We buy by public tender for regional plant-protection services that lend sprayers to farm cooperatives. We need an agricultural spraying quadcopter with folding arms, for small and steep fields that tractors can't enter.

1. We will take 1,000 a year. This is a middle-priced product: bids are compared on price once the needs below are met.
2. It must carry 20 L (20 kg) of liquid and hover fully loaded for 7.5 minutes on one charge.
3. With battery and empty tank it may weigh no more than 40 kg, so that two people can lift it.
4. It must take the flight pack we already own: 14 cells, 51.8 V, 20 Ah, 8 kg, 260 × 126 mm in plan below its shoulder, with a guide rib 17.4 mm wide at each end and a 300 A blade connector, whose contacts float by 1.2 mm, in an overhanging nose.
5. Spread, rotors included, it must fit a landing pad 3.2 m square. Folded, it may take no more than 1.9 × 1.3 m of trailer floor.
6. Folding and spreading must be done by hand, without tools, on ground that slopes by 10°.
7. It must refuse to arm while any arm is not locked.
8. It must spray at least 10 L/min in total, with droplet size changed in flight and no parts exchanged.
9. The tank must lift out without tools for washing, and the liquid left in it must be known in flight.
10. It works in rain, dust and spray drift, and is hosed down daily without jets. Water must not collect in it.
11. It must follow terrain, sense obstacles ahead, give the pilot a picture and use corrected satellite positioning.
12. Blades must be exchangeable in the field with hand keys.
13. The maker should have, or buy from, the usual trades: machining, sheet and tube work, castings, forgings, extrusions, plastics, rubber, composites, springs, wiring and electronics assembly.

---

## What 53 kg in the air asks for

I budget 33.2 kg with battery. With 20 kg of liquid that is 53.2 kg, or 522 N: 130 N per rotor in hover. For gusts and climb I allow 250 N per rotor, 1.9 times hover.

The pack holds 51.8 × 20 = 1,036 Wh, so rotor size is settled by energy. A 50 inch disc has 1.27 m². Ideal hover power is 130 × √(130 / (2 × 1.2 × 1.27)) = 0.85 kW per rotor. At 60 % overall efficiency, four take 5.7 kW, or 110 A. Over 7.5 minutes that is 712 Wh, 69 % of the pack.

| Choice | Taken | Alternative, and why it loses |
|---|---|---|
| Rotor | 50 inch | 36 inch: 7.9 kW, 990 Wh, 96 % of the pack |
| Blades | folding | rigid: laid along a folded arm, about 2.2 m long; laid across, left and right overlap |
| Arm lock | over-centre lever with springs | screw collar: its grip depends on the operator's hand |
| Spraying | two spinning discs | pressure nozzles: droplet size changes with the nozzle |
| Tank | drops in from above | fixed: can't be taken to the wash place |

## Arms that pass each other

Each arm folds along its side of the frame. Flat arms would meet, so the front pair rises 11° from the frame's plane and the rear pair falls 11°. Folded, the two on a side lie parallel. Their hinges are 504 mm apart, so the axes are 504 × sin 11° = 96 mm apart and the 45 mm tubes clear by 51 mm. Spread, front and rear discs clear by about 150 mm.

The tank lies mostly ahead of the frame's middle and the battery 163 mm behind it, so they partly balance. The rotors trim the rest, which changes as the tank empties.

The frame is a ladder: two 25 × 60 × 2 box beams and two 72 × 60 extrusions with screw ports. One front arm at peak puts 250 N × 0.45 m = 113 N·m into a side beam. Across the seat screws' holes that gives about 30 MPa.

## Tube, hinge and lock

The carbon tube is 45 × 41 mm. At the end of its socket the peak moment is 250 × 0.648 = 162 N·m; with a modulus of 2,780 mm³ that is 58 MPa. At the hinge, 187 N·m over bushes 52 mm apart gives 3.6 kN, or 72 MPa of shear in the 8 mm shoulder screw. Its bending governs: 2.9 kN at each cheek × 6.6 mm = 19 N·m, or 380 MPa against a yield of 1,080.

On a front arm, the worse case, two loads try to open the fold. The motor is rolled 7°, so its thrust has a side force of 30 N, which makes 22 N·m. Motor torque adds 18 N·m. The lock's disc springs pull with 1.4 kN along a link 54 mm from the pivot: 1.4 × 54 × cos 11° = 74 N·m against 40.

The lever closes past centre on a keeper, where a sprung catch hooks it. A Hall switch in the keeper reads a magnet in the lever, so it reads shut only when the lever is down. All four must read shut before arming.

## Rotor heads

Thrust grows with speed squared: 250 N at 2,100 rpm means about 1,520 rpm in hover. Even if all 1,425 W reached the shaft, torque would be 9 N·m, and 17 N·m at peak. The direct-drive motor is rated 10 and 18 N·m.

Two 6002 bearings, 31 mm apart face to face, carry the shaft. Taking 500 N equivalent for the peak thrust, (5,600 / 500)³ = 1,400 million turns, or 11,000 h if they stay clean. The model has open bearings; they must be sealed ones, 6002-2RS.

Each moulded blade weighs about 185 g with its centre 280 mm out, and pulls 2.5 kN at 2,100 rpm. A single plate would leave its M6 screw cantilevered, so a plate below and a bridge above hold each pivot. Two hex-key screws free both blades.

## Liquid

Two pumps give 6 L/min each. Each feeds a 60 mm disc under a rear motor. At 16,000 rpm the rim runs at 50 m/s, and 0.1 kg/s × 50.3² = 253 W, or 0.15 N·m against 0.16 rated, before drag. The 5 L/min a disc that the brief needs takes 0.13 N·m. Disc speed sets the droplets.

The tank stands on three load cells. The keys of two enter cups under its shoulder and locate it.

## Pieces at 1,000 a year

Four arms turn 1,000 aircraft into 2,000 of each hinge seat and root and 4,000 levers, enough for dies. One front and one rear seat serve both sides, turned over.

| Pieces | Material | Process and what it asks |
|---|---|---|
| Beams, rails, motor mounts | 6063-T6 | extruded, sawn, drilled; constant section |
| Seats, roots, levers, controller cases, atomizer housings | A380 | die cast; draft, bores machined where they fit |
| Links and pins | 42CrMo4 | turned, threaded |
| Landing loops | 6061-T6 | tube bent as T4, one 50 mm radius, then aged to T6 |
| Motor bases, caps; shafts | 6061-T6; 303 | turned, caps also milled |
| Hub plates, blade bridges | 7075-T6 | laser cut, drilled, bridges also milled |
| Blades, trays, guards, stalks, leg sockets, keepers, catches | PA6-GF30 | injection moulded |
| Arm clips; covers; spray discs | PA6; ASA; acetal | injection moulded |
| Tank | HDPE | rotation moulded; even 3.5 mm wall, rounded edges |
| Foot sleeves, clip liners | EPDM | compression moulded |
| Boards | FR4 | etched, coated |

Stators, magnet bells, the controllers' power stages, carbon tubes, pumps, load cells, radars, camera, radio and connectors are bought.

## Power and hoses through a moving hinge

One 10 mm cable runs through each hinge to its speed controller. Loose turns inside the tube give the slack for folding. The front leads run inside the side beams. On the rear arms an 8 mm hose also passes through the hinge. The battery's ribs have 0.3 mm of play a side in the rails; its contacts float 1.2 mm, so the rails take the side loads.

## Building and servicing it

The frame is screwed together in a jig, then takes clips, load cells, rails and landing gear. Complete arms are hung and their locks set. Long cables, boards, trays and covers follow, then rotors, tank and battery. The hoses have crimped ferrules, so replacing one needs a crimping tool.

## Against the brief

The model that follows doesn't yet have the changes that I call for, and all of them hold up its release.

| Need | Verdict |
|---|---|
| 1,000 a year, middle price | processes suit the volume; not costed, which has to be done before release |
| 20 L | met: about 25 L gross |
| 7.5 min loaded | 69 % of the pack by calculation; to be tested |
| 40 kg | budget 33.2 kg; to be weighed |
| Existing pack | fits: 260 mm between rail lips 262 mm apart, 17.4 mm ribs in 18 mm grooves; peaks of 320 A for seconds exceed the connector's 300 A, so its heating is to be tested; the flight controller must cap the total at 300 A, of which spraying and electronics take 16 A; when all four rotors peak, that costs about 5 % of the thrust at 51.8 V, and more as the pack's voltage sags |
| 3.2 m pad | met: about 2.9 × 2.7 m |
| 1.9 × 1.3 m folded | met: about 1.7 × 1.1 m, blades pointing outboard |
| Folding by hand on 10° | no tools; estimated stable to 12°, to be tested, but only one side at a time with the battery in |
| No arming unlocked | a switch on each lock; the block itself is set in the flight controller and is to be tested |
| 10 L/min, variable droplets | 12 L/min by pump rating; droplets to be tested |
| Tank out, contents known | lifts out by hand once two hoses and a cable are uncoupled, but only after the battery, as the flow meter reaches under it; weighing in flight to be tested |
| Rain and washing | drains and coated boards; to be tested. Missed where water collects: the tank cap's dish needs a top that closes it round the vent but lets the vent breathe, the covers' screw wells need plugs, and the cross beams and landing loops need drain holes |
| Terrain, obstacles, picture, positioning | two radars, camera and two antennas fitted; ranges to be tested |
| Blades by hand key | met: two M6 screws a rotor, 5 mm hex key |
| Usual trades | met: all processes listed above are among them |

These weak spots stay open:
- With the battery out and only the rear arms folded, it tips even on level ground. The feet must stand further apart, so that it holds on 10° in any order of folding, battery in or out; how far has to be worked out, clear of the atomizers both folded and as they swing past the legs.
- The tank is held only by its weight and the keys. Hand latches must hold it down, with enough play that the load cells still read its full weight.
- The covers are splash shields without rim gaskets, which must be added.
- The clips' grip drops when damp. They must be of a plastic that takes up little water, such as acetal; its strain as the jaws spread has to be worked out.
- The nylon blade carries about 20 MPa on average beside its pivot bore, before stress concentration, so it needs a fatigue test. First the peak stress has to be worked out against damp nylon's strength, and the root thickened if it is too high.
- The loss of one motor brings the aircraft down. The flight controller must keep it inside a set boundary, with people outside at a distance to be worked out from its height and speed.

design.py (build123d, millimetres) builds the pieces and their assembly, and ends with product, the parts list, where each made piece names the folder of its shop programs. Its other words: bodies: what moves as one, the first standing still; joins: how the copies of a body hold; joints: a tree, each at 0 in the pose drawn; stops: copies that meet at the end of a range; followers: pushed along until they touch; springs: their two ends; cables: drawn only; order: each copy with the way it comes from, and how far; show: about six seconds of the product at work; bends: pressed aside as the other moves; carries: the load of its use; yearly: how many are made in a year; spec: the ratings, loads, sizes and flows of such a product; drives: what moves each axis; tools: tool points with their payload; balances: it walks, flies, swims or balances. Part 1 of 4:

FILE: design.py
"""Agricultural spraying quadcopter: 20 L tank, four folding arms, 50 inch folding rotors."""
from functools import cache
from math import atan2, cos, degrees, radians, sin, sqrt, tan
from typing import NamedTuple

from build123d import *


# Frame: x across, y to the tail, z square to the beams, origin in their middle. The nose is -y, right is +x.
FRAME_Y, FRAME_Z, FRAME_SLOPE = 4, 515, 8
FRAME_HALF, FRAME_END = 182, 305
BEAM_W, BEAM_H, BEAM_WALL = 25, 60, 2
CROSS_W, PORT_INSET, PORT_BLOCK = 72, 5.5, 9.8
BEAM_TOP, BEAM_X, BAY_HALF = BEAM_H / 2, FRAME_HALF - BEAM_W / 2, FRAME_HALF - BEAM_W
CROSS_Y, BAY_END = FRAME_END - CROSS_W / 2, FRAME_END - CROSS_W
PORT_Y, PORT_Z = CROSS_W / 2 - PORT_INSET, BEAM_TOP - PORT_INSET
CABLE_WAY, GROMMET_HOLE, HOSE_GROMMET_X = 24, 22, 116
RIVET_NUTS, RIVET_NUT_L, RIVET_NUT_LEAD = {3: 5, 4: 6}, 10, 3  # thread: hole
GROMMET_X = {-1: 64, 1: 85}  # by end: -1 front, 1 rear
HOLDER_EYE, FRONT_HOLDER_Y, SIDE_HOLDER_AT = 11, -247, (-110, -20)

# Hinges. An arm's x runs along its tube from the hinge, and its y toward the lock.
HINGE_X, HINGE_Y = 210, 252
SPLAY = {-1: 38, 1: 35.5}
ARM_LENGTH = {-1: 738, 1: 748}
DIHEDRAL, TUBE_OFFSET, MOTOR_ROLL = 11, 14, 7
TUBE_D, TUBE_WALL, TUBE_START, BOND_GAP = 45, 2, 46, 0.1
SEAT_BACK = FRAME_HALF - HINGE_X
SEAT_FOOT, CHEEK_IN, CHEEK_OUT, PIVOT_D = 5, 30, 35, 8
CHEEK_MILLED_IN, CHEEK_MILLED_OUT = -12.5, SEAT_BACK + 7.5
CHEEK = [(-26, -20), (-20, -20), (5, -12), (26, -2), (29, 14), (11, 40), (0, 66.5), (-7.5, 72), (-26, 75)]
KNUCKLE_R, KNUCKLE_HALF, ROOT_BACK = 11.5, 28.9, 10
NECK_R, NECK_BORE, SOCKET_R, SOCKET_END = 22, 18, 26.5, 100
PASSAGE_Y, ROOT_WALL, ROOT_BUSH_X, ROOT_BUSH_L = 5, 5.5, 8, 10
PIVOT_STUD, PIVOT_WASHER_T = 11, 1.6  # shoulder screw ISO 7379 8 x 70
EAR_HALF, EAR_END, EAR_REACH, CLAMP_X, CLAMP_Y, SLIT_HALF = 11, 84, 49, 66, 30, 2.4
ROOT_RIBS, COLLAR_X = [(51, 33), (57, 44)], 80  # x and reach of each rib
LINK_Y, LINK_FLATS, LINK_D, LONG_PIN_X, SHORT_PIN_X = 40, 8, 6, 29, 97
LONG_PIN_D, SHORT_PIN_D, PIN_PLAY, PIN_GROOVE = 14, 10, 0.06, CHEEK_OUT + 0.3
CAM_R, CAM_THROW, CAM_PAST_CENTRE, FINE_PITCH, FINE_THREAD_L = 11, 4, 1.5, 0.75, 12
CAM_AT, CAM_STOCK, CAM_TRACK, CAM_CUTTER = (-CAM_THROW, CAM_PAST_CENTRE), 0.5, (100, 205), 10
EAR_FACE, EAR_RAMP, SEAT_WASHER_D, SEAT_WASHER_T, SHOE_CUP_R, SHOE_W, SHOE_H, SHOE_T, SHOE_BORE = 74, 2.5, 20, 2, 22, 18, 22, 4, 6.2
DISC_SPRING_D, DISC_SPRING_T, PACK_FREE, PACK_FITTED = 18, 0.7, 4.2, 3.4
LEVER_HALF, CHANNEL_HALF, FORK_HALF, CATCH_AT, CATCH_HALF, CATCH_TIP = 11.5, 4.8, 3.3, (64, -7), 4.6, 118
CHANNEL_FLOOR, CATCH_SPRING_X, CATCH_SPRING_L, CATCH_SPRING_D, CATCH_WIRE, CATCH_SPRING_FREE = -2.5, 75, 9, 5, 0.5, 13
MAGNET_X, MAGNET_D, MAGNET_T, SWITCH_D, SWITCH_L, SWITCH_HOLE = 38, 5, 2, 5, 12, 11
SWITCH_X, KEEPER_SCREWS, KEEPER_T, KEEPER_HALF = SHORT_PIN_X + MAGNET_X, (118, 151), 2.8, 8
KEEPER_END, KEEPER_LIP, LIP_HALF, LIP_UNDER, LIP_TOP = 159.8, 2.4, 4.3, 25.8, 28.3
ELBOW_Y, ELBOW_IN, ELBOW_DROP = HINGE_Y - 40, 7.5, 20
ELBOW_SHOULDER_D, ELBOW_STEM_D, ELBOW_STEM_L, BARB_L = 12.5, 10, BEAM_W + 6, 10
CLIP_Y, CLIP_HALF, CLIP_IN, CLIP_OUT, CLIP_SCREWS = 68, 9, 25.5, 34, (-19, -5)
CLIP_THROAT, LINER_THROAT = 46, 40.6
CLIP_FOOT, CLIP_WALL, CLIP_BOSS_D = 14.5, 2.4, 9
CLIP_SHIFT = {-1: -3, 1: 12}
CLIP_CENTRE = (TUBE_OFFSET - SEAT_BACK, (HINGE_Y + CLIP_Y) * sin(radians(DIHEDRAL)))

# Motor heads: origin on the tube's axis under the motor, x outward, z along the shaft.
MOUNT_FROM, MOUNT_TO, DECK_HALF, DECK_Z, DECK_T, KEEL_Z, MOUNT_HALF = -118, 38, 43, 27, 3, -29, 25
CROSS_BOLTS, LEAD_HOLE_X, LEAD_HOLE_D = (-55, 22), -100, 18
MOTOR_SCREWS = [(x, y) for x in (-20, 20) for y in (-31, 31)]
GUARD_SCREW_X, SKIRT_SCREWS = -80, [(0, -36), (0, 36)]
BASE_D, BASE_TOP, STATOR_Z, STATOR_D, STATOR_H, STATOR_BORE = 86, 35, 48, 100, 33, 40
SHAFT_D, BEARING_D, BEARING_W, BEARINGS_Z = 15, 32, 9, (32, 72)  # bearing 6002
BELL_D, BELL_BORE, BELL_Z, BELL_TOP = 120, 114, 40, 89
CAP_D, CAP_Z, CAP_TOP = 130, 92, 95
PRESS, GLUE_PLAY, CIRCLIP_D, CIRCLIP_T = 0.04, 0.05, 14.3, 1  # circlip DIN 471 15 x 1
FAN_SLOTS, FAN_SLOT_W, FAN_FROM_R, FAN_Z = 12, 10, 38, 87
SPIGOT_Z, SPIGOT_IN, BELL_SCREWS, BELL_SCREW_Z, CAP_BOSS_R, CAP_HUB_R, CAP_HUB_Z = 82, 51, 2, 85, 10, 23, 84
GUARD_R, GUARD_RIM, SHELL = 77, 23, 2.5
GUARD_DRAIN_X = 56  # in the floor's outer corner, which lies lowest on a rear arm, spread or folded
SKIRT_RIM = GUARD_RIM + 0.3
ESC_X, ESC_L, ESC_W, ESC_H, FIN_H, FIN_PITCH, FINS = -94, 44, 86, 32, 14, 6, 14
ESC_SCREWS = [(x, y) for x in (-16.5, 16.5) for y in (-37.5, 37.5)]
LENS_W, LENS_H, LENS_T, LENS_Z, ESC_DRAFT = 48, 24, 9, 18, 1.2
HUB_Z, HUB_T, HUB_D, BAR_W, BRIDGE_T, BLADE_PIVOT = 96, 8, 48, 30, 6, 40
HUB_SCREWS = [(x, y) for x in (-8, 8) for y in (-17, 17)]
BRIDGE_SINK, BRIDGE_SINK_D, WAVE_T, WAVE_PRESS = 1.5, 11, 0.3, 0.2
BLADE_ROOT_T, WASHER_T, WAVE_GAP, SLEEVE_D = 10, 1, 0.7, 10
BLADE_Z = HUB_Z + HUB_T + WASHER_T + BLADE_ROOT_T / 2
BRIDGE_Z = BLADE_Z + BLADE_ROOT_T / 2 + WASHER_T + WAVE_GAP
# Blade sections: distance from the pivot, y and z of the leading and the trailing edge, thickness, land at the edges.
BLADE_NECK = [(16, 15, 0, -15, 0, 10, 10), (30, 20, 3, -24, -2.5, 7.2, 4.2), (45, 23, 7, -35, -7, 6.2, 2), (60, 24, 10, -45, -11, 6, 1.2)]
BLADE_WING = [BLADE_NECK[-1], (110, 26, 13, -49, -14, 6, 1.2), (160, 27, 14.5, -47, -13, 5.8, 1.2), (220, 27, 14.5, -42, -10.5, 5.5, 1.2),
              (290, 26, 13, -37, -7.5, 5, 1.2), (360, 25, 10, -32, -5.5, 4.5, 1.2), (430, 23, 6.5, -27.5, -5, 4, 1.2),
              (490, 19, 2.5, -25.5, -6, 3.5, 1.2), (535, 14, -2, -25, -8.5, 3, 1.2), (570, 7, -7.5, -26, -12.5, 2.6, 1.2), (595, -2, -14, -28, -17, 2.2, 1.2)]
CAMBER = 0.035
ROTOR_POSE = {(-1, -1): (102, 0, 0), (1, -1): (-105, 4, -3), (1, 1): (-84, 3, -5), (-1, 1): (81, -1, -2)}  # hub, and each blade on it

# Atomizers, in the motor head's frame.
STALK_X = 12  # outboard of the shaft, so that the disc passes the leg as the arm folds
STALK_D, HOOD_TOP, HOOD_RIM, HOOD_R = 26, -166, -208, 26
STALK_FLANGE, STALK_SCREW = 5, 18
KEEL_SCREWS = [GUARD_SCREW_X, STALK_X - STALK_SCREW, STALK_X + STALK_SCREW]
SHROUD_Z, SHROUD_R, SHROUD_FLOOR, HOUSING_H, HOUSING_R = -256, 40, 10, 58, 22.8
SPIN_MOTOR_D, SPIN_MOTOR_H, SPIN_SHAFT_D, SPIN_FLAT, SPIN_SCREW_Y, HOOD_SCREW_Z = 28, 45, 6, 2.5, 8, 5
FEED_X, FEED_D, FEED_WALL, FEED_BEND, FEED_KNEE, FEED_LEAN, FEED_LEG = -17.1, 6, 0.5, 15, 63, 42, 18
CUP_DRAINS = [(-12, -12), (12, 12)]  # one on each side of the cup's ribs, over the disc's well
DISC_Z, DISC_R, DISC_T, DISC_RIBS, WELL_R, WELL_DEEP = -265, 30, 2, 24, 20, 2

# Landing gear, over the floor.
LEG_D, LEG_WALL, LEG_BEND, LEG_X, LEG_DROP = 25, 1.5, 50, 148, 115
SLEEVE_R, SLEEVE_L, SLEEVE_BORE = 20, 42, LEG_D - 0.4
LOOP = [(226, -346, SLEEVE_R), (226, -215, SLEEVE_R), (211, -148, 95), (228, 150, 95), (244, 228, SLEEVE_R), (244, 372, SLEEVE_R), (198, 322, 316)]
FEET = [(226, -259), (244, 278)]
SOCKET_FLANGE, SOCKET_L, SOCKET_W, LEG_BOLT_Z = 5, 48, 32, 34
SOCKET_SCREWS = [(x, y) for x in (-22, 22) for y in (-20, 20)]
BAR_D, BAR_Z, BAR_SHORT = 20, 158, 16
BAR_CLAMP_SCREWS, BAR_CLAMP_T, BAR_CLAMP_GAP = [(22, -16), (26, 15), (46, -15), (46, 15)], 4, 0.4
PLATE_W, PLATE_H, PLATE_T, PLATE_FLANGE, PLATE_BEND, PLATE_Y = 96, 78, 2, 22, 3, -428
PLATE_SCREWS, CAMERA_SCREWS = [(-16, -416), (16, -416)], [(-16, 26), (16, 26)]
PLATE_SPARE_HOLES = [(x, y) for x in (-36, 36) for y in (10, 50)]

# Tank, in the frame.
TANK_WALL, TANK_EDGE, TANK_SEAT, TANK_FLOOR = 3.5, 10, 40, -150
TANK_PLAN = [(0, -231), (78, -231), (168, -128), (168, 72), (148, 90), (0, 90)]
SUMP_PLAN = [(0, -209), (66, -209), (131, -132), (131, 84), (0, 84)]
FILLER_AT, FILLER_D, FILLER_TOP = (101, 9), 109, 280
FILLER_FOOT, FILLER_BORE, FILLER_HOLE, FILLER_PITCH, FILLER_THREAD_L = 249, 100, 94, 4, 20
TANK_CAP_R, TANK_CAP_H, TANK_CAP_RIM, LUG_H, GASKET_T = 73, 36, 7, 3, 3
THREAD_PLAY, GASKET_BORE, GASKET_D, GASKET_GROOVE, GASKET_BEAD = 0.4, 96, 104, 2.7, 0.7
OUTLET_Y, OUTLET_D, LEVEL_Y, LEVEL_D, PUMP_X, PUMP_Z = -72, 22, -36, 12, 55, TANK_FLOOR - 27
TANK_NUTS = [(-83, 30), (-27, 30), (27, 30), (83, 30), (-14, 58), (14, 58), (0, -15), (0, 21)]
TANK_NUT_D, TANK_NUT_L, BLEED_Y, BLEED_Z, BLEED_HOLE = 8, 10, -54, 17, 6
CELL_Y, CELL_Z, CELL_SCREW, CELL_KEY_X, CELL_KEY_W, CELL_KEY_L, CELL_PLAY, CELL_CUP = 20, 3, 24, 13, 10, 28, 1.5, 9
FRONT_CELL_Z = CELL_Z - CELL_CUP
VALVE_THREAD, VALVE_PITCH, VALVE_STUD, VALVE_L = 13.16, 1.337, 10, 44  # G1/4

# Battery bay, covers and boards, in the frame.
BATTERY_Y, BATTERY_TOP, BATTERY_BOTTOM, RAIL_TOP, RAIL_L = 163, 112, -120, 28, 90
RAIL_SCREWS = [(-22, 20), (22, -20)]
GROOVE_HALF, GROOVE_FLOOR, RAIL_LIP, RAIL_FLARE, FLARE_DEEP, RAIL_PLAY, RIB_TAPER = 9, 18.5, 26, 2, 8, 0.3, 30
NOSE_PLAN = [(0, -438), (62, -438), (124, -416), (182, -372), (182, -150), (0, -150)]
NOSE_NOTCH = [(0, -233.5), (100, -233.5), (190, -168)]
NOSE_RIM = [(-335, BEAM_TOP), (-436, -14)]
NOSE_FANG = [(182, -340, 33), (121, -410, 2), (174, -378, -45)]
HUMP_BEVEL, PANEL_BORDER, PANEL_DEEP = 2, 4, 0.7
NOSE_SCREW_REAR, NOSE_SCREW_FRONT, STANDOFF_L = (58, -247), (30, -428, -8), 85  # the rear pair stands clear of the screw port
NOSE_TRAY_PLAN = [(0, -435), (58, -435), (115, -409), (179, -333), (179, -262), (0, -262)]
TAIL_PLAN = [(0, 130), (182, 130), (182, 336), (163, 353), (0, 353)]
TAIL_HUMP_PLAN = [(0, 200), (150, 200), (150, 325), (68, 382), (0, 382)]
TAIL_NOTCH = [(139, 100), (139, 205), (114, 230.5), (0, 230.5)]
TAIL_SCREWS = [(140, 291), (168, 160)]
TAIL_TRAY_PLANS = [[(0, 262), (181, 262), (181, 336), (163, 352), (0, 352)], [(0, 262), (150, 262), (150, 324), (68, 381), (0, 381)]]
TRAY_TONGUE, TRAY_SCREW_Y, TRAY_SCREWS_X, TRAY_Z = 112, 290, (-100, -30, 30, 100), -BEAM_TOP - SHELL
ANTENNA_AT, PLINTH_Z, ANTENNA_H = (147, 256), 79, 53
PLUG_Y, PLUG_W, PLUG_L, PLUG_TOP, RECESS_Z = 250, 148, 24, 66, 56
PLUG_SCREW_X, PLUG_EAR_T, SEAL_W, SEAL_T, SEAL_Z = 84, 4, 4, 3, RECESS_Z - SHELL - 2
POLE_X, POLE_W, POLE_T, CHIN_Z = 20, 28, 6, PLUG_TOP + 1
CONTACT_H, CONTACT_T, CONTACT_HALF, CONTACT_PRESS, CONTACT_FLOAT = 15, 0.8, 4.2, 0.15, 1.2
LATCH_HALF, LATCH_T, LATCH_FOOT, LATCH_PIN_Z, LATCH_PIN_D, LEDGE_Z, LATCH_BITE = 12, 2.5, 57, 61, 3, 84, 2
BOARD_Z, BOARD_T = 36, 2
SIGNAL_BOARD, POWER_BOARD = (216, 52, -277), (200, 66, 270)  # width, depth, y of the middle
BOARD_SCREWS = {-1: [(-102, 20), (102, 20), (-40, -4), (40, -4)], 1: [(-95, 19), (95, 19), (-42, 8), (42, 8)]}
PLUG_SCREWS = [(x, PLUG_Y - POWER_BOARD[2]) for x in (-PLUG_SCREW_X, PLUG_SCREW_X)]
SIGNAL_LANES = {"left arm": -96, "left lamp": -80, "left link": -64, "spray": -48, "radar": -32, "camera": -16, "flight": 0,
                "radio": 16, "weighing": 48, "right link": 64, "right lamp": 80, "right arm": 96}
LOCK_SOCKET_Y = 278
POWER_LANES = {"left atomizer": -84, "left link": -42, "radar": 0, "right link": 42, "right atomizer": 84}
SOCKET_KINDS = {**dict.fromkeys(("left atomizer", "right atomizer", "left link", "spray"), "Spray socket"), "right link": "Link socket"}
REAR_FEED_X, FRONT_FEED_X, SMALL_SOCKET_L, POWER_SOCKET_L = 22, 62, 12, 26
FEEDS = [(x, POWER_BOARD[1] / 2) for x in (-FRONT_FEED_X, -REAR_FEED_X, REAR_FEED_X, FRONT_FEED_X)]
BATTERY_LEG, POWER_LEG = (25, 1, (26, 1.5)), (7, -17, (1.5, 8))  # x, y and slot of a connector's flat legs
FLIGHT_Y, RADIO_Y, MODULE_X, MODULE_Y, MODULE_SCREW = -334, -375, 60, -378, 15
RADAR_Y, RADAR_SCREW, RADAR_WIRE = 334, 38, (-32, -15)
FRONT_RADAR_Y, FRONT_RADAR_SCREW, FRONT_RADAR_H, HOVER_PITCH = -401, 24, 48, 12
DRAINS, DRAIN_D = {-1: (54, -427), 1: (70, 310)}, 4
ARM_PLUG_AT, LAMP_AT, LAMP_TURN, SMALL_SCREW, CAMERA_WIRE = (117, -338), (130, -368), 50, 9, (-40, -401)
LINK_ANTENNA_AT, LINK_ANTENNA_H, LINK_COAX_X, LINK_COAX_Z = (88, -345), 90, 31.5, -22

X, Y, Z = Vector(1, 0, 0), Vector(0, 1, 0), Vector(0, 0, 1)
CUT = Mode.SUBTRACT
SIDES = (-1, 1)
COARSE = {2.5: 0.45, 3: 0.5, 4: 0.7, 5: 0.8, 6: 1}
FRAME = Pos(0, FRAME_Y, FRAME_Z) * Rot(FRAME_SLOPE, 0, 0)


# ---------------------------------------------------------------- features

class Hole(NamedTuple):
    """A drilled hole; with thread, tapped that deep at the size d."""
    at: tuple
    way: Vector
    d: float
    depth: float
    thread: float = 0
    reamed: bool = False
    blind: bool = False
    fine: bool = False

    @property
    def pitch(self):
        return (FINE_PITCH if self.fine else COARSE[self.d]) if self.thread else 0


def spot(place, *point):
    """Where a point of a placed piece lies."""
    return (place * Pos(*point)).position


def heading(place, way):
    return spot(place, *way) - place.position


def facing(at, way):
    """A place whose z points that way."""
    return Plane(at, z_dir=way).location


def slope(angle):
    return tan(radians(angle))


def outline(points, radius=0):
    """A closed outline; a third number on a point is the radius of that corner."""
    turn = sum(a[0] * b[1] - a[1] * b[0] for a, b in zip(points, points[1:] + points[:1]))
    with BuildSketch() as shape:
        Polygon(*[p[:2] for p in (points if turn > 0 else points[::-1])], align=None)
        for x, y, *own in points:
            if r := own[0] if own else radius:
                fillet(shape.vertices().sort_by_distance((x, y, 0))[0], r)
    return shape.sketch


def oblong(x0, x1, y0, y1, radius=0):
    return outline([(x0, y0), (x1, y0), (x1, y1), (x0, y1)], radius)


def both_sides(half):
    """An outline's right half, and its mirror image."""
    return half + [(-x, *rest) for x, *rest in half[::-1] if x]


def prism(sketch, z0, z1, draft=0):
    """The sketch at z0, drawn to z1 and narrowing by the draft."""
    solid = Solid.extrude(sketch.faces()[0], Z * abs(z1 - z0))
    if draft:
        solid = solid.draft([face for face in solid.faces() if abs(face.normal_at().Z) < 0.5], Plane.XY, draft)
    return Pos(0, 0, z0) * (solid if z1 > z0 else solid.mirror(Plane.XY))


def pad(sketch, z0, z1, draft=0, mode=Mode.ADD, on=Location()):
    add(on * prism(sketch, z0, z1, draft), mode=mode)


def pad_both(sketch, half, draft, mode=Mode.ADD, on=Location()):
    """A pad to both sides of the parting plane."""
    add([on * prism(sketch, 0, way * half, draft) for way in SIDES], mode=mode)


def turned(profile, mode=Mode.ADD, on=Location()):
    """Revolves (radius, z) points about z."""
    add(on * Solid.revolve((Plane.XZ * outline(profile)).faces()[0], 360, Axis.Z), mode=mode)


def rod(at, way, d, length, draft=0, mode=Mode.ADD):
    base = Plane(at, z_dir=way)
    add(Solid.make_cone(d / 2, d / 2 - length * slope(draft), length, base) if draft else Solid.make_cylinder(d / 2, length, base), mode=mode)


def drill(holes):
    cuts = []
    for hole in holes:
        base = Plane(hole.at, z_dir=hole.way)
        if hole.thread < hole.depth:
            cuts.append(Solid.make_cylinder((hole.d - hole.pitch) / 2, hole.depth, base))
        if hole.thread:
            cuts.append(Solid.make_cylinder(hole.d / 2, hole.thread, base))
    if cuts:
        add(cuts, mode=CUT)


def facet(a, b, c):
    return Plane(a, z_dir=(Vector(b) - Vector(a)).cross(Vector(c) - Vector(a)))


def across(a, b):
    """The facet through two (y, z) points that runs along x."""
    return facet((0, *a), (0, *b), (1, *a))


def along(a, b):
    """The facet through two (x, z) points that runs along y."""
    return facet((a[0], 0, a[1]), (b[0], 0, b[1]), (a[0], 1, a[1]))


def level(z):
    return Plane.XY.offset(z)


def walls(plan, z, draft):
    """Facets through a counterclockwise plan at height z that lean in above it (below it, with a negative draft)."""
    return [Plane((*a, z), z_dir=Vector(b[1] - a[1], a[0] - b[0]).normalized() + Z * slope(draft)) for a, b in zip(plan, plan[1:])]


def outward(plane, inside):
    return plane.z_dir * (-1 if plane.z_dir.dot(Vector(inside) - plane.origin) > 0 else 1)


def bevel(a, b, inside, deep):
    """The facet that takes off the edge between two others."""
    out = (outward(a, inside) + outward(b, inside)).normalized()
    return Plane(a.intersect(b).position - out * deep, z_dir=out)


def faceted(facets, inside, inset=0, mirrored=True):
    """The convex body round a point that the facets and their mirror images bound, less inset all round."""
    solid = Solid.make_box(1200, 1200, 1200, Plane((-600, -600, -600)))
    for plane in facets:
        out = outward(plane, inside)
        at = plane.origin - out * inset
        for side in SIDES if mirrored and abs(out.X) > 1e-6 else (1,):
            solid = solid.split(Plane((side * at.X, at.Y, at.Z), z_dir=(side * out.X, out.Y, out.Z)), Keep.BOTTOM)
    return solid


def softened(facets, inside, radius, inset):
    """A faceted body with all its edges rounded."""
    return faceted(facets, inside, radius).offset_3d([], radius - inset, kind=Kind.ARC)


ON_X, ON_Y = Plane.YZ.location, Plane.XZ.location  # sketches in (y, z) drawn along x, and in (x, z) drawn along -y


def tube_frame(side):
    """The tube's axis in the hinge."""
    return Pos(0, TUBE_OFFSET, 0) * Rot(0, side * DIHEDRAL, 0)


def clip_place(side, end):
    """In the frame: the clip that takes the arm of that end."""
    return Rot(90 + 90 * end, 0, 0) * Pos(side * FRAME_HALF, CLIP_Y, 0) * Rot(DIHEDRAL, 0, 0) * Pos(0, CLIP_SHIFT[end], 0) * Plane((0, 0, 0), X * side, Y * -side).location


# ---------------------------------------------------------------- frame

def nut_hole(at, way, size=4):
    return Hole(at, way, RIVET_NUTS[size], BEAM_WALL)


def side_beam_holes(side):
    out, inward = side * BEAM_W / 2, X * -side
    holes = [Hole((out, ELBOW_Y, 0), inward, ELBOW_STEM_D + 0.2, BEAM_W), Hole((out, ELBOW_Y, 0), inward, ELBOW_SHOULDER_D + 0.5, BEAM_WALL)]
    for end in SIDES:
        holes += [Hole((out, end * CROSS_Y + y * PORT_Y, z * PORT_Z), inward, 5.5, BEAM_W) for y in SIDES for z in SIDES]
        holes += [Hole((out, end * CROSS_Y, 0), inward, CABLE_WAY, BEAM_W)]
        holes += [nut_hole(spot(clip_place(side, end), 0, y, 0) - X * side * BEAM_X, inward) for y in CLIP_SCREWS]
        holes += [nut_hole((side * (LEG_X + x - BEAM_X), end * CROSS_Y + y, -BEAM_TOP), Z) for x, y in SOCKET_SCREWS if x > 0]
        holes.append(nut_hole((-out, CELL_Y + end * CELL_SCREW, CELL_Z), -inward))
    holes += [nut_hole((-out, BATTERY_Y - side * y, z), -inward) for y, z in RAIL_SCREWS]
    return holes + [nut_hole((side * (TAIL_SCREWS[1][0] - BEAM_X), TAIL_SCREWS[1][1], BEAM_TOP), -Z)]


def make_side_beam(side):
    """Box tube that carries the long cables."""
    with BuildPart() as beam:
        with BuildSketch(Plane.XZ):
            RectangleRounded(BEAM_W, BEAM_H, 1)
            Rectangle(BEAM_W - 2 * BEAM_WALL, BEAM_H - 2 * BEAM_WALL, mode=CUT)
        extrude(amount=FRAME_END, both=True)
        drill(side_beam_holes(side))
    return beam.part


def cross_beam_section():
    y, z, block_y, block_z = CROSS_W / 2 - BEAM_WALL, BEAM_TOP - BEAM_WALL, CROSS_W / 2 - PORT_BLOCK, BEAM_TOP - PORT_BLOCK
    upper = [(y, block_z, 1), (block_y, block_z, 4), (block_y, z, 1)]
    with BuildSketch() as section:
        RectangleRounded(CROSS_W, BEAM_H, 2)
        add(outline(both_sides([(u, -v, r) for u, v, r in upper[::-1]] + upper)), mode=CUT)
        with GridLocations(2 * PORT_Y, 2 * PORT_Z, 2, 2):
            Circle((5 - COARSE[5]) / 2, mode=CUT)
    return section.sketch


def cross_beam_holes(end):
    middle, face = end * CROSS_Y, end * CROSS_W / 2
    board_y = (POWER_BOARD if end > 0 else SIGNAL_BOARD)[2]
    cover_x, cover_y = TAIL_SCREWS[0] if end > 0 else NOSE_SCREW_REAR
    holes = [nut_hole((x, end * TRAY_SCREW_Y - middle, -BEAM_TOP), Z) for x in TRAY_SCREWS_X]
    holes += [nut_hole((x, board_y + y - middle, BEAM_TOP), -Z, 3) for x, y in BOARD_SCREWS[end]]
    holes += [nut_hole((x, board_y + y - middle, BEAM_TOP), -Z) for x, y in PLUG_SCREWS if end > 0]
    for side in SIDES:
        holes += [Hole((side * BAY_HALF, y * PORT_Y, z * PORT_Z), X * -side, 5, 22, 18) for y in SIDES for z in SIDES]
        holes += [nut_hole((side * (LEG_X + x), y, -BEAM_TOP), Z) for x, y in SOCKET_SCREWS if x < 0]
        holes += [Hole((side * GROMMET_X[end], face, 0), Y * -end, GROMMET_HOLE, BEAM_WALL),
                  nut_hole((side * cover_x, cover_y - middle, BEAM_TOP), -Z),
                  Hole((side * HOSE_GROMMET_X, -face, 0), Y, GROMMET_HOLE, BEAM_WALL) if end > 0 else nut_hole((side * CELL_SCREW, -face, FRONT_CELL_Z), -Y)]
    return holes


def make_cross_beam(end):
    """Extrusion with a screw port in each corner."""
    with BuildPart() as beam:
        pad(cross_beam_section(), -BAY_HALF, BAY_HALF, on=ON_X)
        drill(cross_beam_holes(end))
    return beam.part


def long_pin_at(end):
    pin = spot(Rot(0, 0, SPLAY[end]) * tube_frame(1), LONG_PIN_X, LINK_Y, 0)
    return pin.X, pin.Y


def seat_holes(end):
    y = CROSS_Y - HINGE_Y
    return [Hole((0, 0, CHEEK_OUT), -Z, PIVOT_D + 0.05, 2 * CHEEK_OUT, reamed=True), Hole((*long_pin_at(end), CHEEK_OUT), -Z, LONG_PIN_D, 2 * CHEEK_OUT, reamed=True),
            Hole((SEAT_BACK, y, 0), X, CABLE_WAY, SEAT_FOOT),
            *[Hole((SEAT_BACK, y + u * PORT_Y, v * PORT_Z), X, 5.5, SEAT_FOOT) for u in SIDES for v in SIDES]]


def make_hinge_seat(end, machined=True):
    """Die casting, drawn along x: a foot, two ribbed cheeks, the arm's stop and the link's stop."""
    floor, tip = SEAT_BACK + SEAT_FOOT, 32
    lean, pin_y = (tip - floor) * slope(0.8), long_pin_at(end)[1]
    stop = [tuple(spot(Rot(0, 0, SPLAY[end]), ROOT_BACK, y, 0))[:2] for y in (34, 40)]
    with BuildPart() as seat:
        pad(outline([(SEAT_BACK, CHEEK_IN - 1), (floor, CHEEK_IN - 1), (tip, CHEEK_IN - 1 + lean), (tip, CHEEK_OUT - 0.4 - lean), (SEAT_BACK, CHEEK_OUT - 0.3)]), -80, 30, on=ON_Y)
        for y, half in ((0, 9), (20, 2), (33, 2), (pin_y, 9)):
            pad(oblong(y - half, y + half, CHEEK_IN + 1, CHEEK_OUT + 1.2), SEAT_BACK, tip, 0.8, on=ON_X)
        pad(outline([(SEAT_BACK, -20.2), *CHEEK[1:-1], (SEAT_BACK, 76)]), 0, 40, mode=Mode.INTERSECT)
        mirror(about=Plane.XY)
        pad(oblong(-20, 76, -CHEEK_IN, CHEEK_IN), SEAT_BACK, floor, 2, on=ON_X)
        pad(outline([(floor - 1, stop[0][1] - 0.4), *stop, (floor - 1, stop[1][1] + 0.4)]), -CHEEK_IN - 1, CHEEK_IN + 1)
        pad(oblong(70, 75, -9.5, 9.5, 1), floor - 1, floor + (13.3 if end < 0 else 16.5), 1.5, on=ON_X)
        if machined:
            for way in SIDES:
                pad(oblong(CHEEK_MILLED_OUT, tip, -30, 80), way * CHEEK_OUT, way * 40, mode=CUT)
                pad(oblong(CHEEK_MILLED_IN, tip, -30, 80), way * (CHEEK_IN - 20), way * CHEEK_IN, mode=CUT)
            drill(seat_holes(end))
    return seat.part


def behind_root():
    return prism(oblong(-90, ROOT_BACK, -30, 60), -60, 60)


@cache
def root_core():
    """What the die's slide forms, along the tube: socket, cable passage, clamp slits, the link's slot, its washer's seat with a lead-in, and room for the cam."""
    with BuildPart() as core:
        turned([(0, 10), (NECK_BORE - 0.8, 10), (NECK_BORE, TUBE_START + 0.5), (21, TUBE_START + 0.5), (22.2, SOCKET_END + 1), (0, SOCKET_END + 1)], on=ON_X)
        add(tube_frame(1).inverse() * Pos(ROOT_WALL, 0, 0) * behind_root(), mode=CUT)
        rod((20, PASSAGE_Y, 0), -X, CABLE_WAY + 0.4, 16, 1)
        pad(oblong(-46, 38, -SLIT_HALF, SLIT_HALF), SOCKET_END + 1, TUBE_START + 1, 1, on=ON_X)
        pad(oblong(LINK_Y - 4.2, 56, -5.6, 5.6), EAR_FACE + 1, 42, 1, on=ON_X)
        pad(oblong(LINK_Y - SEAT_WASHER_D / 2 - 0.6, 58, -EAR_HALF - 2, EAR_HALF + 2), EAR_END + 1, EAR_FACE, 1.5, on=ON_X)
        pad(outline([(1, -EAR_RAMP - 1), (1, 1), (-EAR_RAMP - 1, 1)]), -EAR_HALF - 1, EAR_HALF + 1, on=Pos(EAR_FACE, EAR_REACH))
        pad(oblong(LINK_Y - CAM_R - CAM_THROW - 0.7, LINK_Y, -EAR_HALF - 1, EAR_HALF + 1), SOCKET_END + 1, EAR_END + 0.5, 1, on=ON_X)
    return core.part


def knuckle_core():
    """What the second slide forms, from behind: the hollow between the knuckle's two eyes"""
    return tube_frame(1) * ON_X * prism(oblong(-TUBE_OFFSET - 9.5, -TUBE_OFFSET + 7.5, -22.5, 22.5, 5), -60, 20, 1.8) & behind_root()


def root_holes(side):
    tube = tube_frame(side)
    return [Hole((0, 0, KNUCKLE_HALF), -Z, PIVOT_D + 2, 2 * KNUCKLE_HALF, reamed=True),
            *[Hole(spot(tube, CLAMP_X, y * CLAMP_Y, EAR_HALF), heading(tube, -Z), 6.6, 2 * EAR_HALF) for y in SIDES]]


@cache
def root_skin():
    """The right root's outside, drawn square to the tube: knuckle, back wall, webbed neck, tube socket with its collar, and ribbed clamp ears."""
    tube, front = tube_frame(1), 34
    web = ON_Y * prism(outline([(0, 27), (front - 1, 22), (front, -front * slope(DIHEDRAL)), (front - 6, -KNUCKLE_HALF), (0, -KNUCKLE_HALF)]), -60, 30)
    wall = ON_Y * prism(outline([(0, 27), (ROOT_BACK + 3.2, 25), (ROOT_BACK + 9, -(ROOT_BACK + 9) * slope(DIHEDRAL)), (ROOT_BACK + 3.2, -KNUCKLE_HALF), (0, -KNUCKLE_HALF)]), -60, 30)
    with BuildSketch() as knuckle:
        Circle(KNUCKLE_R)
        Rectangle(2 * ROOT_BACK, 2 * KNUCKLE_R, align=(Align.MIN, Align.CENTER))
    with BuildPart() as skin:
        pad_both(outline([(43, 18), (58, EAR_REACH), (96, EAR_REACH), (96, 18)]), EAR_HALF, 1, on=tube)
        pad_both(outline([(45, -18), (59, -38), (96, -38), (96, -18)]), EAR_HALF, 1, on=tube)
        pad(oblong(EAR_END, 110, -60, 60), -20, 20, mode=CUT, on=tube)
        for x, reach in ROOT_RIBS:
            gusset = ON_X * prism(outline([(8, 1.5 - SOCKET_R), (reach, 0.5 - EAR_HALF), (reach, EAR_HALF - 0.5), (8, SOCKET_R - 1.5)]), x - 3, x + 3)
            add([tube * (gusset & prism(oblong(x - 1.7, x + 1.7, 0, 50), 0, way * 30, 1.5)) for way in SIDES])
        turned([(0, COLLAR_X - 3), (SOCKET_R - 1, COLLAR_X - 3), (SOCKET_R + 1, COLLAR_X - 2), (SOCKET_R + 1, COLLAR_X + 2), (SOCKET_R - 1, COLLAR_X + 3), (0, COLLAR_X + 3)], on=tube * ON_X)
        for side_view, y0, y1 in ((wall, -24, 24), (web, -26, -20), (web, -15, -10), (web, 20, 26)):
            add([side_view & tube * prism(oblong(-10, 60, y0, y1), 0, way * 36, 0.8) for way in SIDES])
        turned([(0, 2), (NECK_R, 2), (NECK_R, 38), (SOCKET_R, 44), (SOCKET_R - 0.7, SOCKET_END), (0, SOCKET_END)], on=tube * ON_X)
        add(behind_root(), mode=CUT)
        add(prism(knuckle.sketch, KNUCKLE_HALF, -KNUCKLE_HALF, 0.7) & behind_root())
    return skin.part


def make_arm_root(side, machined=True):
    with BuildPart() as root:
        add(root_skin())
        add([tube_frame(1) * root_core(), knuckle_core()], mode=CUT)
        if machined:
            rod(spot(tube_frame(1), TUBE_START, 0, 0), heading(tube_frame(1), X), TUBE_D + BOND_GAP, SOCKET_END, mode=CUT)
            turned([(0, SOCKET_END - 1), (22.3, SOCKET_END - 1), (24.3, SOCKET_END + 1), (0, SOCKET_END + 1)], CUT, tube_frame(1) * ON_X)
        if side < 0:
            mirror(about=Plane.XY, mode=Mode.REPLACE)
        drill(root_holes(side) if machined else [])
    return root.part


LINK_FROM, LINK_HEX, LINK_TO = LONG_PIN_X - 6, (LONG_PIN_X + LONG_PIN_D / 2 + 3, EAR_FACE - 1), SHORT_PIN_X + 4


def make_lock_link():
    """Hexagon bar with a coarse and a fine M6 stud; a turn changes its length by 0.25, which sets the disc springs to 1.4 kN and the lever to 80 N."""
    r = LINK_D / 2
    with BuildPart() as link:
        turned([(0, LINK_FROM), (r - 0.5, LINK_FROM), (r, LINK_FROM + 0.5), (r, LINK_TO - 0.5), (r - 0.5, LINK_TO), (0, LINK_TO)])
        with BuildSketch(Plane.XY.offset(LINK_HEX[0])):
            RegularPolygon(LINK_FLATS / 2, 6, major_radius=False)
        extrude(amount=LINK_HEX[1] - LINK_HEX[0])
    return link.part


def mirrored_ends(half):
    return [(r, -z) for r, z in half[::-1]] + half


LONG_PIN_R, SHORT_PIN_R = (LONG_PIN_D - PIN_PLAY) / 2, (SHORT_PIN_D - PIN_PLAY) / 2
LONG_PIN = mirrored_ends([(LONG_PIN_R, PIN_GROOVE), (4.5, PIN_GROOVE), (4.5, PIN_GROOVE + 1.15), (LONG_PIN_R, PIN_GROOVE + 1.15),
                          (LONG_PIN_R, CHEEK_OUT + 3), (LONG_PIN_R - 0.5, CHEEK_OUT + 3.5), (0, CHEEK_OUT + 3.5)])  # grooves for DIN 6799 9
LINK_WAY = heading(tube_frame(1), X)
LONG_PIN_HOLES = [Hole(spot(tube_frame(1), LONG_PIN_X, 0, 0).Z * Z + LINK_WAY * (LONG_PIN_D / 2 + 1), -LINK_WAY, LINK_D, LONG_PIN_D + 2, LONG_PIN_D + 2)]
SHORT_PIN = mirrored_ends([(SHORT_PIN_R, LEVER_HALF), (SHORT_PIN_R - 0.5, LEVER_HALF + 0.5), (0, LEVER_HALF + 0.5)])
SHORT_PIN_HOLES = [Hole((-5, 0, 0), X, LINK_D, 10, 10, fine=True)]


def make_long_pin():
    with BuildPart() as pin:
        turned(LONG_PIN)
        drill(LONG_PIN_HOLES)
    return pin.part


def make_short_pin():
    with BuildPart() as pin:
        turned(SHORT_PIN)
        drill(SHORT_PIN_HOLES)
    return pin.part


LEVER_HOLES = [Hole((0, 0, LEVER_HALF), -Z, SHORT_PIN_D, 2 * LEVER_HALF, reamed=True), Hole((*CATCH_AT, LEVER_HALF), -Z, 4.1, 2 * LEVER_HALF),
               Hole((MAGNET_X, CHANNEL_FLOOR, 0), Y, MAGNET_D + BOND_GAP, MAGNET_T, blind=True)]


@cache
def lever_channel():
    """What the die's slide forms: the fork for the link, and the channel toward the tube."""
    with BuildPart() as channel:
        pad(outline([(-20, -40), (-20, 16), (3, 16), (3.5, 7), (12, 7), (40, -0.5), (52, CHANNEL_FLOOR), (83, CHANNEL_FLOOR), (84, -40)]), -8, 8)
        fork, trough = (ON_X * prism(outline([(-40, -half - 0.8), (16, 0.2 - half), (16, half - 0.2), (-40, half + 0.8)]), start, 90) for half, start in ((FORK_HALF, -30), (CHANNEL_HALF, 7)))
        add(fork + trough, mode=Mode.INTERSECT)
        rod((MAGNET_X, CHANNEL_FLOOR + 5, 0), -Y, MAGNET_D + 3.5, 5, 3, CUT)
        rod((CATCH_SPRING_X, CHANNEL_FLOOR, 0), -Y, 3.7, 1.5, 8, CUT)
        pad(oblong(99, 113, -5, 5, 3), 0, -14, 2, on=ON_Y)
    return channel.part


def make_lock_lever(machined=True):
    """Forked lever with an eccentric head, which closes 20 degrees past centre; the cam's track is milled square and left bare."""
    with BuildSketch() as plan:
        add(outline([(-3, -9.5), (10, -10, 10), (28, -14, 20), (70, -15, 4), (79, -4, 6), (94, 7, 8), (119, 7, 2), (119, 12, 2), (92, 12, 10), (77, 1, 6), (40, 3, 30), (12, 11, 20), (-2, 11)]))
    with BuildPart() as lever:
        pad_both(plan.sketch, LEVER_HALF, 1.5)
        for way in SIDES:
            rod((*CAM_AT, 0), Z * way, 2 * (CAM_R + CAM_STOCK), LEVER_HALF, 1)
            rod((0, 0, way * LEVER_HALF), Z * -way, SHORT_PIN_D - 1.2, LEVER_HALF, 3, CUT)
        add(lever_channel(), mode=CUT)
        if machined:
            with BuildSketch():
                with BuildLine(mode=Mode.PRIVATE):
                    track = CenterArc(CAM_AT, CAM_R + CAM_CUTTER / 2, CAM_TRACK[0], CAM_TRACK[1] - CAM_TRACK[0])
                SlotArc(track, CAM_CUTTER)
            extrude(amount=LEVER_HALF, both=True, mode=CUT)
            drill(LEVER_HOLES)
    return lever.part


SPRING_FROM = EAR_FACE + SEAT_WASHER_T
SHOE_FROM = SPRING_FROM + PACK_FITTED
SHOE_CUP_Z = SHORT_PIN_X - CAM_THROW + sqrt((SHOE_CUP_R - CAM_R) ** 2 - CAM_PAST_CENTRE ** 2) - SHOE_FROM


def make_cam_shoe():
    """Cupped bronze pad that slides on the link, between the cam and the disc springs"""
    with BuildPart() as shoe:
        pad(oblong(-SHOE_W / 2, SHOE_W / 2, -SHOE_H / 2, SHOE_H / 2), 0, SHOE_T)
        rod((0, -SHOE_H / 2, SHOE_CUP_Z), Y, 2 * SHOE_CUP_R, SHOE_H, mode=CUT)
        drill([Hole((0, 0, 0), Z, SHOE_BORE, SHOE_T)])
    return shoe.part


def make_lock_spring():
    """Two nested pairs of disc springs, rim to rim: 1.4 kN as fitted, 1.65 kN as the cam passes centre, flat 0.6 further"""
    bore, rim, pair = SHOE_BORE / 2, DISC_SPRING_D / 2, 2 * DISC_SPRING_T
    middle = PACK_FITTED / 2
    with BuildPart() as pack:
        turned([(bore, 0), (bore + 1, 0), (rim, middle - pair), (rim, middle + pair), (bore + 1, PACK_FITTED), (bore, PACK_FITTED), (bore, PACK_FITTED - pair), (rim - 0.5, middle), (bore, pair)])
    return pack.part


def make_lever_catch():
    """Sprung trigger in the lever's channel. Its hook snaps under the keeper's lip, straight below the pivot, so that a pull can't lift it off; a pinch against the lever frees it."""
    seat, hook, tip = CHANNEL_FLOOR - CATCH_SPRING_L, LIP_UNDER - LINK_Y - 0.3, KEEPER_END + 0.6 - SHORT_PIN_X
    heel = [(63, -4), (56, -3.4), (55, CHANNEL_FLOOR), (53, CHANNEL_FLOOR), (53, -6, 1), (62, -8.5)]
    claw = [(65.7, -9), (65.7, hook), (tip, hook), (tip, hook - 0.5), (tip + 1.6, -17), (69, -17, 1)]
    finger = [(71, -15.5, 2), (84, -15.5, 8), (94, -13.5, 8), (CATCH_TIP, -13, 1.5), (CATCH_TIP, -9, 1.5), (92, -9.5, 10), (82, seat, 4), (69.5, seat, 1), (67.5, -6)]
    with BuildPart() as catch:
        pad_both(outline(heel + claw + finger), CATCH_HALF, 0.6)
        pad_both(oblong(CATCH_SPRING_X - 1.3, CATCH_SPRING_X + 1.3, seat - 1, seat + 1.5), 1.3, 1)
        for way in SIDES:
            rod((*CATCH_AT, 0), Z * way, 8.4, CATCH_HALF, 0.6)
            rod((*CATCH_AT, way * CATCH_HALF), Z * -way, 4.35, CATCH_HALF, 0.6, CUT)
    return catch.part


def make_catch_spring():
    """Seated on a pip of the lever and one of the catch"""
    return make_ring(CATCH_SPRING_D - 2 * CATCH_WIRE, CATCH_SPRING_D, CATCH_SPRING_L)


KEEPER_EDGE, KEEPER_TOP = sqrt(TUBE_D ** 2 / 4 - KEEPER_HALF ** 2), TUBE_D / 2 + KEEPER_T


def make_lock_keeper():
    """Saddle on the tube, under the lever, which it stops. It carries the catch's lip and the lock switch, and its tongue clocks the tube in the root's slit"""
    foot, tip = KEEPER_EDGE - 1, KEEPER_END + KEEPER_LIP
    side_view = [(SOCKET_END + 0.4, foot), (KEEPER_END - 0.1, foot), (KEEPER_END, LIP_UNDER), (tip, LIP_UNDER), (tip - 0.02, LIP_UNDER + 0.7), (tip - 1.1, LIP_TOP),
                 (KEEPER_END - 4, LIP_TOP, 1), (KEEPER_END - 4.3, KEEPER_TOP), (SOCKET_END + 0.5, KEEPER_TOP)]
    end_view = [(KEEPER_HALF, foot), (KEEPER_HALF - 0.1, KEEPER_TOP), (LIP_HALF, KEEPER_TOP), (LIP_HALF, LIP_UNDER), (LIP_HALF - 0.1, LIP_TOP)]
    with BuildPart() as keeper:
        pad(outline(side_view), -KEEPER_HALF, KEEPER_HALF, on=ON_Y)
        pad(outline(both_sides(end_view)), SOCKET_END, tip, mode=Mode.INTERSECT, on=ON_X)
        pad(oblong(SOCKET_END - 7, SOCKET_END + 4, 0.1 - SLIT_HALF, SLIT_HALF - 0.1, 1.5), foot, KEEPER_TOP, 0.6)
        rod((SWITCH_X, 0, TUBE_D / 2), Z, SWITCH_D + 3.8, SWITCH_L, 1)
        rod((SWITCH_X, 0, foot), Z, SWITCH_D + 0.4, SWITCH_L + 3, 0.55, CUT)
        rod((0, 0, 0), X, TUBE_D, tip, mode=CUT)
        drill([Hole((x, 0, KEEPER_TOP), -Z, 3.2, 4) for x in KEEPER_SCREWS])
    return keeper.part


def clip_pins():
    """What the mould's slide forms: the drafted screw holes."""
    return [Solid.make_cone(2.4, 2.25, CLIP_FOOT + 1, Plane((0, y, 0), z_dir=X)) for y in CLIP_SCREWS]


def clip_hollow(r, throat):
    """A round seat that narrows to its throat and flares out again."""
    x, y = CLIP_CENTRE
    lip, half = x + sqrt(r ** 2 - throat ** 2 / 4) + 3, throat / 2
    with BuildSketch() as hollow:
        with Locations(CLIP_CENTRE):
            Circle(r)
        add(outline([(x, y - half), (lip, y - half, 8), (lip + 30, y - half - 8.5), (lip + 30, y + half + 8.5), (lip, y + half, 8), (x, y + half)]))
    return hollow.sketch

def make_arm_clip():
    """Ribbed jaws on a gusset and a deep, cored foot. They wrap past the middle of a folded arm and spread by 4.4 to let it go, at about 40 N m."""
    x, y = CLIP_CENTRE
    with BuildSketch() as plan:
        add(outline([(0, -26, 1), (CLIP_FOOT, -26, 1), (CLIP_FOOT, 10.5, 3), (x - 10, y - CLIP_OUT, 10), (x + 28, y - CLIP_OUT, 2), (x + 28, y + CLIP_OUT, 2),
                     (x - CLIP_OUT, y + CLIP_OUT, CLIP_OUT), (x - CLIP_OUT, 42, 10), (0, 30, 3)]))
        add(clip_hollow(CLIP_IN, CLIP_THROAT), mode=CUT)
        fillet([v for v in plan.vertices().group_by(Axis.X)[-1] if abs(v.Y - y) < CLIP_OUT - 4], 2)
    with BuildSketch() as pockets:
        add(plan.sketch)
        offset(amount=-CLIP_WALL)
        with Locations(CLIP_CENTRE), PolarLocations(x - 12, 7, 90, 180, endpoint=True):
            Rectangle(44, 2.2, mode=CUT)
        with Locations((x + 13, y)):
            Rectangle(2.2, 2 * CLIP_OUT, mode=CUT)
    with BuildPart() as clip:
        pad_both(plan.sketch, CLIP_HALF, 0.6)
        add([prism(pocket, way * CLIP_HALF, way * 1.3, 1.5) for pocket in pockets.faces() for way in SIDES], mode=CUT)
        for screw in CLIP_SCREWS:
            rod((CLIP_WALL / 2, screw, 0), X, CLIP_BOSS_D, CLIP_FOOT - CLIP_WALL)
        add(clip_pins(), mode=CUT)
    return clip.part


def make_clip_liner():
    """Lines seat and throat, so that the jaws back its lips."""
    x, y = CLIP_CENTRE
    with BuildPart() as liner:
        with BuildSketch():
            add(clip_hollow(CLIP_IN + 0.1, CLIP_THROAT + 0.2))
            add(clip_hollow(TUBE_D / 2, LINER_THROAT), mode=CUT)
            add(oblong(x + 19, x + 60, y - CLIP_OUT, y + CLIP_OUT), mode=CUT)
        extrude(amount=CLIP_HALF - 1, both=True)
    return liner.part


def rail_section():
    half = [(29, 0), (29, 2.5), (13, 2.5), (13, RAIL_LIP), (GROOVE_HALF, RAIL_LIP), (GROOVE_HALF, GROOVE_FLOOR)]
    with BuildSketch() as section:
        add(outline([(x, y) for y, x in both_sides(half)], 0.6))
        add(oblong(2.5, GROOVE_FLOOR - 3, -10.5, 10.5, 1), mode=CUT)
    return section.sketch


RAIL_HOLES = [Hole((0, y, z), X, 4.5, 2.5) for y, z in RAIL_SCREWS]


def make_battery_rail():
    """Grooved extrusion with a flared mouth; the battery's shoulder rests on its end"""
    mouth = GROOVE_HALF + RAIL_FLARE
    with BuildPart() as rail:
        pad(rail_section(), RAIL_TOP - RAIL_L, RAIL_TOP)
        pad(oblong(GROOVE_FLOOR - RAIL_FLARE, 2 * RAIL_LIP, -mouth, mouth, FLARE_DEEP * slope(30)), RAIL_TOP, RAIL_TOP - FLARE_DEEP / 2, 30, CUT)
        drill(RAIL_HOLES)
    return rail.part


# ---------------------------------------------------------------- landing gear

def loop_corners(side):
    top = [[spot(FRAME, side * LEG_X, end * CROSS_Y, -z) for z in (BEAM_TOP, LEG_DROP)] for end in SIDES]
    return top[0] + [Vector(side * x, y, z) for x, y, z in LOOP] + top[1][::-1]


def bends(corners, radius):
    """For each inner corner: where its bend begins and ends, and the heading there."""
    for before, corner, after in zip(corners, corners[1:], corners[2:]):
        into, out = (corner - before).normalized(), (after - corner).normalized()
        reach = radius * slope(into.get_angle(out) / 2)
        yield corner - into * reach, into, corner + out * reach, out


def bent_tube(corners, radius, d, wall):
    with BuildPart() as tube:
        with BuildLine() as path:
            here = corners[0]
            for start, into, finish, _ in bends(corners, radius):
                Line(here, start)
                TangentArc(start, finish, tangent=into)
                here = finish
            Line(here, corners[-1])
        with BuildSketch(Plane(corners[0], z_dir=corners[1] - corners[0])):
            Circle(d / 2)
            Circle(d / 2 - wall, mode=CUT)
        sweep(path=path.wire())
    add(tube.part)


def loop_holes(side):
    return [Hole(spot(FRAME, side * LEG_X, end * (CROSS_Y + 13), -BEAM_TOP - LEG_BOLT_Z), heading(FRAME, Y * -end), 5.2, 26) for end in SIDES]


def make_landing_loop(side):
    with BuildPart() as loop:
        bent_tube(loop_corners(side), LEG_BEND, LEG_D, LEG_WALL)
        drill(loop_holes(side))
    return loop.part


def make_foot_sleeve():
    ribs = [p for z in (-16.5, -5.5, 5.5, 16.5) for p in ((16, z - 3.5), (SLEEVE_R, z - 3, 1.5), (SLEEVE_R, z + 3, 1.5), (16, z + 3.5))]
    bore, half = SLEEVE_BORE / 2, SLEEVE_L / 2
    with BuildPart() as sleeve:
        turned([(bore, -half), (16, -half), *ribs, (16, half), (bore, half)])
    return sleeve.part


SOCKET_HOLES = [Hole((0, SOCKET_W / 2, LEG_BOLT_Z), -Y, 5.2, SOCKET_W)]


def make_leg_socket(holes=SOCKET_HOLES):
    """Flanged socket under a corner of the frame"""
    with BuildPart() as socket:
        pad(oblong(-30, 30, -28, 28, 6), 0, SOCKET_FLANGE, 1)
        pad(oblong(-16.5, 16.5, -SOCKET_W / 2 - 0.3, SOCKET_W / 2 + 0.3, 14), 0, SOCKET_L, 0.6)
        for turn, reach, high in ((0, 28, 40), (90, 26, 22)):
            gusset = ON_Y * prism(outline([(-reach, 2), (reach, 2), (reach - 0.5, 6), (14, high), (-14, high), (0.5 - reach, 6)]), -3, 3)
            add(Rot(0, 0, turn) * (gusset & prism(oblong(-40, 40, -1.6, 1.6), 0, SOCKET_L, 0.6)))
        rod((0, 0, SOCKET_L), -Z, LEG_D + 0.8, SOCKET_L / 2, 0.55, CUT)
        rod((0, 0, 0), Z, LEG_D + 0.8, SOCKET_L / 2, 0.55, CUT)
        for at in SOCKET_SCREWS:
            rod((*at, SOCKET_FLANGE), -Z, 4.6, SOCKET_FLANGE, 1, CUT)
        drill(holes)
    return socket.part


KNEE, TOE = loop_corners(1)[1:3]
BAR_END = TOE + (KNEE - TOE) * ((BAR_Z - TOE.Z) / (KNEE.Z - TOE.Z))
LEG_UP = (KNEE - TOE).normalized()
LEG_LEAN = degrees(atan2(-LEG_UP.X, sqrt(1 - LEG_UP.X ** 2)))
BAR_HALF = round(BAR_END.X - BAR_SHORT)


def make_crossbar():
    with BuildPart() as bar:
        with BuildSketch(Plane.YZ):
            Circle(BAR_D / 2)
            Circle(BAR_D / 2 - LEG_WALL, mode=CUT)
        extrude(amount=BAR_HALF, both=True)
    return bar.part


def tee_skin(side):
    leg = Rot(0, 0, -LEG_LEAN) * ON_Y
    with BuildPart() as skin:
        turned([(0, -24), (15.5, -23), (15.5, 23), (0, 24)], on=leg)
        turned([(0, 0), (13, 0), (13, 54), (0, 54.1)], on=ON_X)
        pad(outline([(4, -21), (28, -21), (52, -20), (52, 20), (8, 20)], 3), BAR_CLAMP_GAP, BAR_CLAMP_T, 2)
        split(bisect_by=level(BAR_CLAMP_GAP))
        if side < 0:
            mirror(about=Plane.YZ, mode=Mode.REPLACE)
    return skin.part


def make_tee_half(side):
    """Half of the tee that joins the crossbar to a leg."""
    with BuildPart() as clamp:
        add(tee_skin(1))
        turned([(0, -30), (LEG_D / 2, -30), (LEG_D / 2, 30), (0, 30)], CUT, Rot(0, 0, -LEG_LEAN) * ON_Y)
        turned([(0, -BAR_SHORT), (BAR_D / 2 - LEG_WALL, -BAR_SHORT), (BAR_D / 2 - LEG_WALL, -0.1), (BAR_D / 2, 0), (BAR_D / 2, 60), (0, 60)], CUT, Pos(BAR_END.X - BAR_HALF, 0, 0) * ON_X)
        for at in BAR_CLAMP_SCREWS:
            rod((*at, 0), Z, 3.4, BAR_CLAMP_T, 1, CUT)
        if side < 0:
            mirror(about=Plane.YZ, mode=Mode.REPLACE)
    return clamp.part


PLATE_ANGLE = 90 - FRAME_SLOPE
PLATE_HINGE = Pos(0, PLATE_H, PLATE_T + PLATE_BEND)
PLATE = Pos(0, PLATE_Y, TRAY_Z - PLATE_T - PLATE_BEND) * Rot(-FRAME_SLOPE, 0, 0) * Plane((0, 0, 0), -X, Y).location * PLATE_HINGE.inverse()


def make_nose_plate():
    """Sensor bracket that hangs plumb under the nose."""
    half, flange = PLATE_W / 2, PLATE_HINGE * Rot(PLATE_ANGLE, 0, 0) * Pos(0, 0, -PLATE_T - PLATE_BEND)
    with BuildPart() as plate:
        pad(outline([(-half, 0, 5), (half, 0, 5), (half, PLATE_H), (-half, PLATE_H)]), 0, PLATE_T)
        revolve(plate.faces().sort_by(Axis.Y)[-1], Axis(PLATE_HINGE.position, X), PLATE_ANGLE)
        pad(outline([(-half, 0), (half, 0), (half, PLATE_FLANGE, 5), (-half, PLATE_FLANGE, 5)]), 0, PLATE_T, on=flange)
        drill([Hole((*at, 0), Z, 3.4, PLATE_T) for at in CAMERA_SCREWS + PLATE_SPARE_HOLES])
        drill([Hole(spot(flange, x, y - PLATE_Y, 0), heading(flange, Z), 4.5, PLATE_T) for x, y in PLATE_SCREWS])
    return plate.part


# ---------------------------------------------------------------- motor heads

MOUNT_BORE, MOUNT_STOCK, MOUNT_LEAD_IN = TUBE_D + 2 * BOND_GAP, 0.45, 0.7


def mount_section(stock=0):
    under = DECK_Z - DECK_T
    with BuildSketch() as section:
        add(outline(both_sides([(13.5, KEEL_Z, 1.5), (13.5, -21.6, 2), (MOUNT_HALF, -10.4, 20), (MOUNT_HALF, under, 1), (DECK_HALF, under, 1), (DECK_HALF, DECK_Z, 1)])))
        Circle(MOUNT_BORE / 2 - stock, mode=CUT)
        for side in SIDES:
            add(outline([(side * 23, 12), (side * 23, under), (side * 11, under)], 1), mode=CUT)
    return section.sketch


def mount_holes(end):
    holes = [Hole((*at, DECK_Z), -Z, 5.5, DECK_T) for at in MOTOR_SCREWS] + [Hole((ESC_X + x, y, DECK_Z), -Z, 3.4, DECK_T) for x, y in ESC_SCREWS]
    holes += [Hole((x, MOUNT_HALF, 0), -Y, 5.2, 2 * MOUNT_HALF) for x in CROSS_BOLTS] + [Hole((LEAD_HOLE_X, 0, DECK_Z), -Z, LEAD_HOLE_D, 8)]
    holes += [Hole((x, 0, KEEL_Z), Z, 4, 8, 8) for x in KEEL_SCREWS]
    return holes + [Hole((STALK_X, 0, KEEL_Z), Z, LEAD_HOLE_D, 10)] * (end > 0)


def make_motor_mount(end):
    """Extruded and bored sleeve with a deck for motor and controller; the rear one takes the atomizer's stalk."""
    with BuildPart() as mount:
        pad(mount_section(), MOUNT_FROM, MOUNT_TO, on=ON_X)
        rod((MOUNT_FROM, 0, 0), X, MOUNT_BORE + 2 * MOUNT_LEAD_IN, 2, 45, CUT)
        drill(mount_holes(end))
    return mount.part


STATOR_TOP, STATOR_SEAT_R, BEARING_SEAT_R = STATOR_Z + STATOR_H, (STATOR_BORE - GLUE_PLAY) / 2, (BEARING_D - 0.02) / 2  # 32 N7
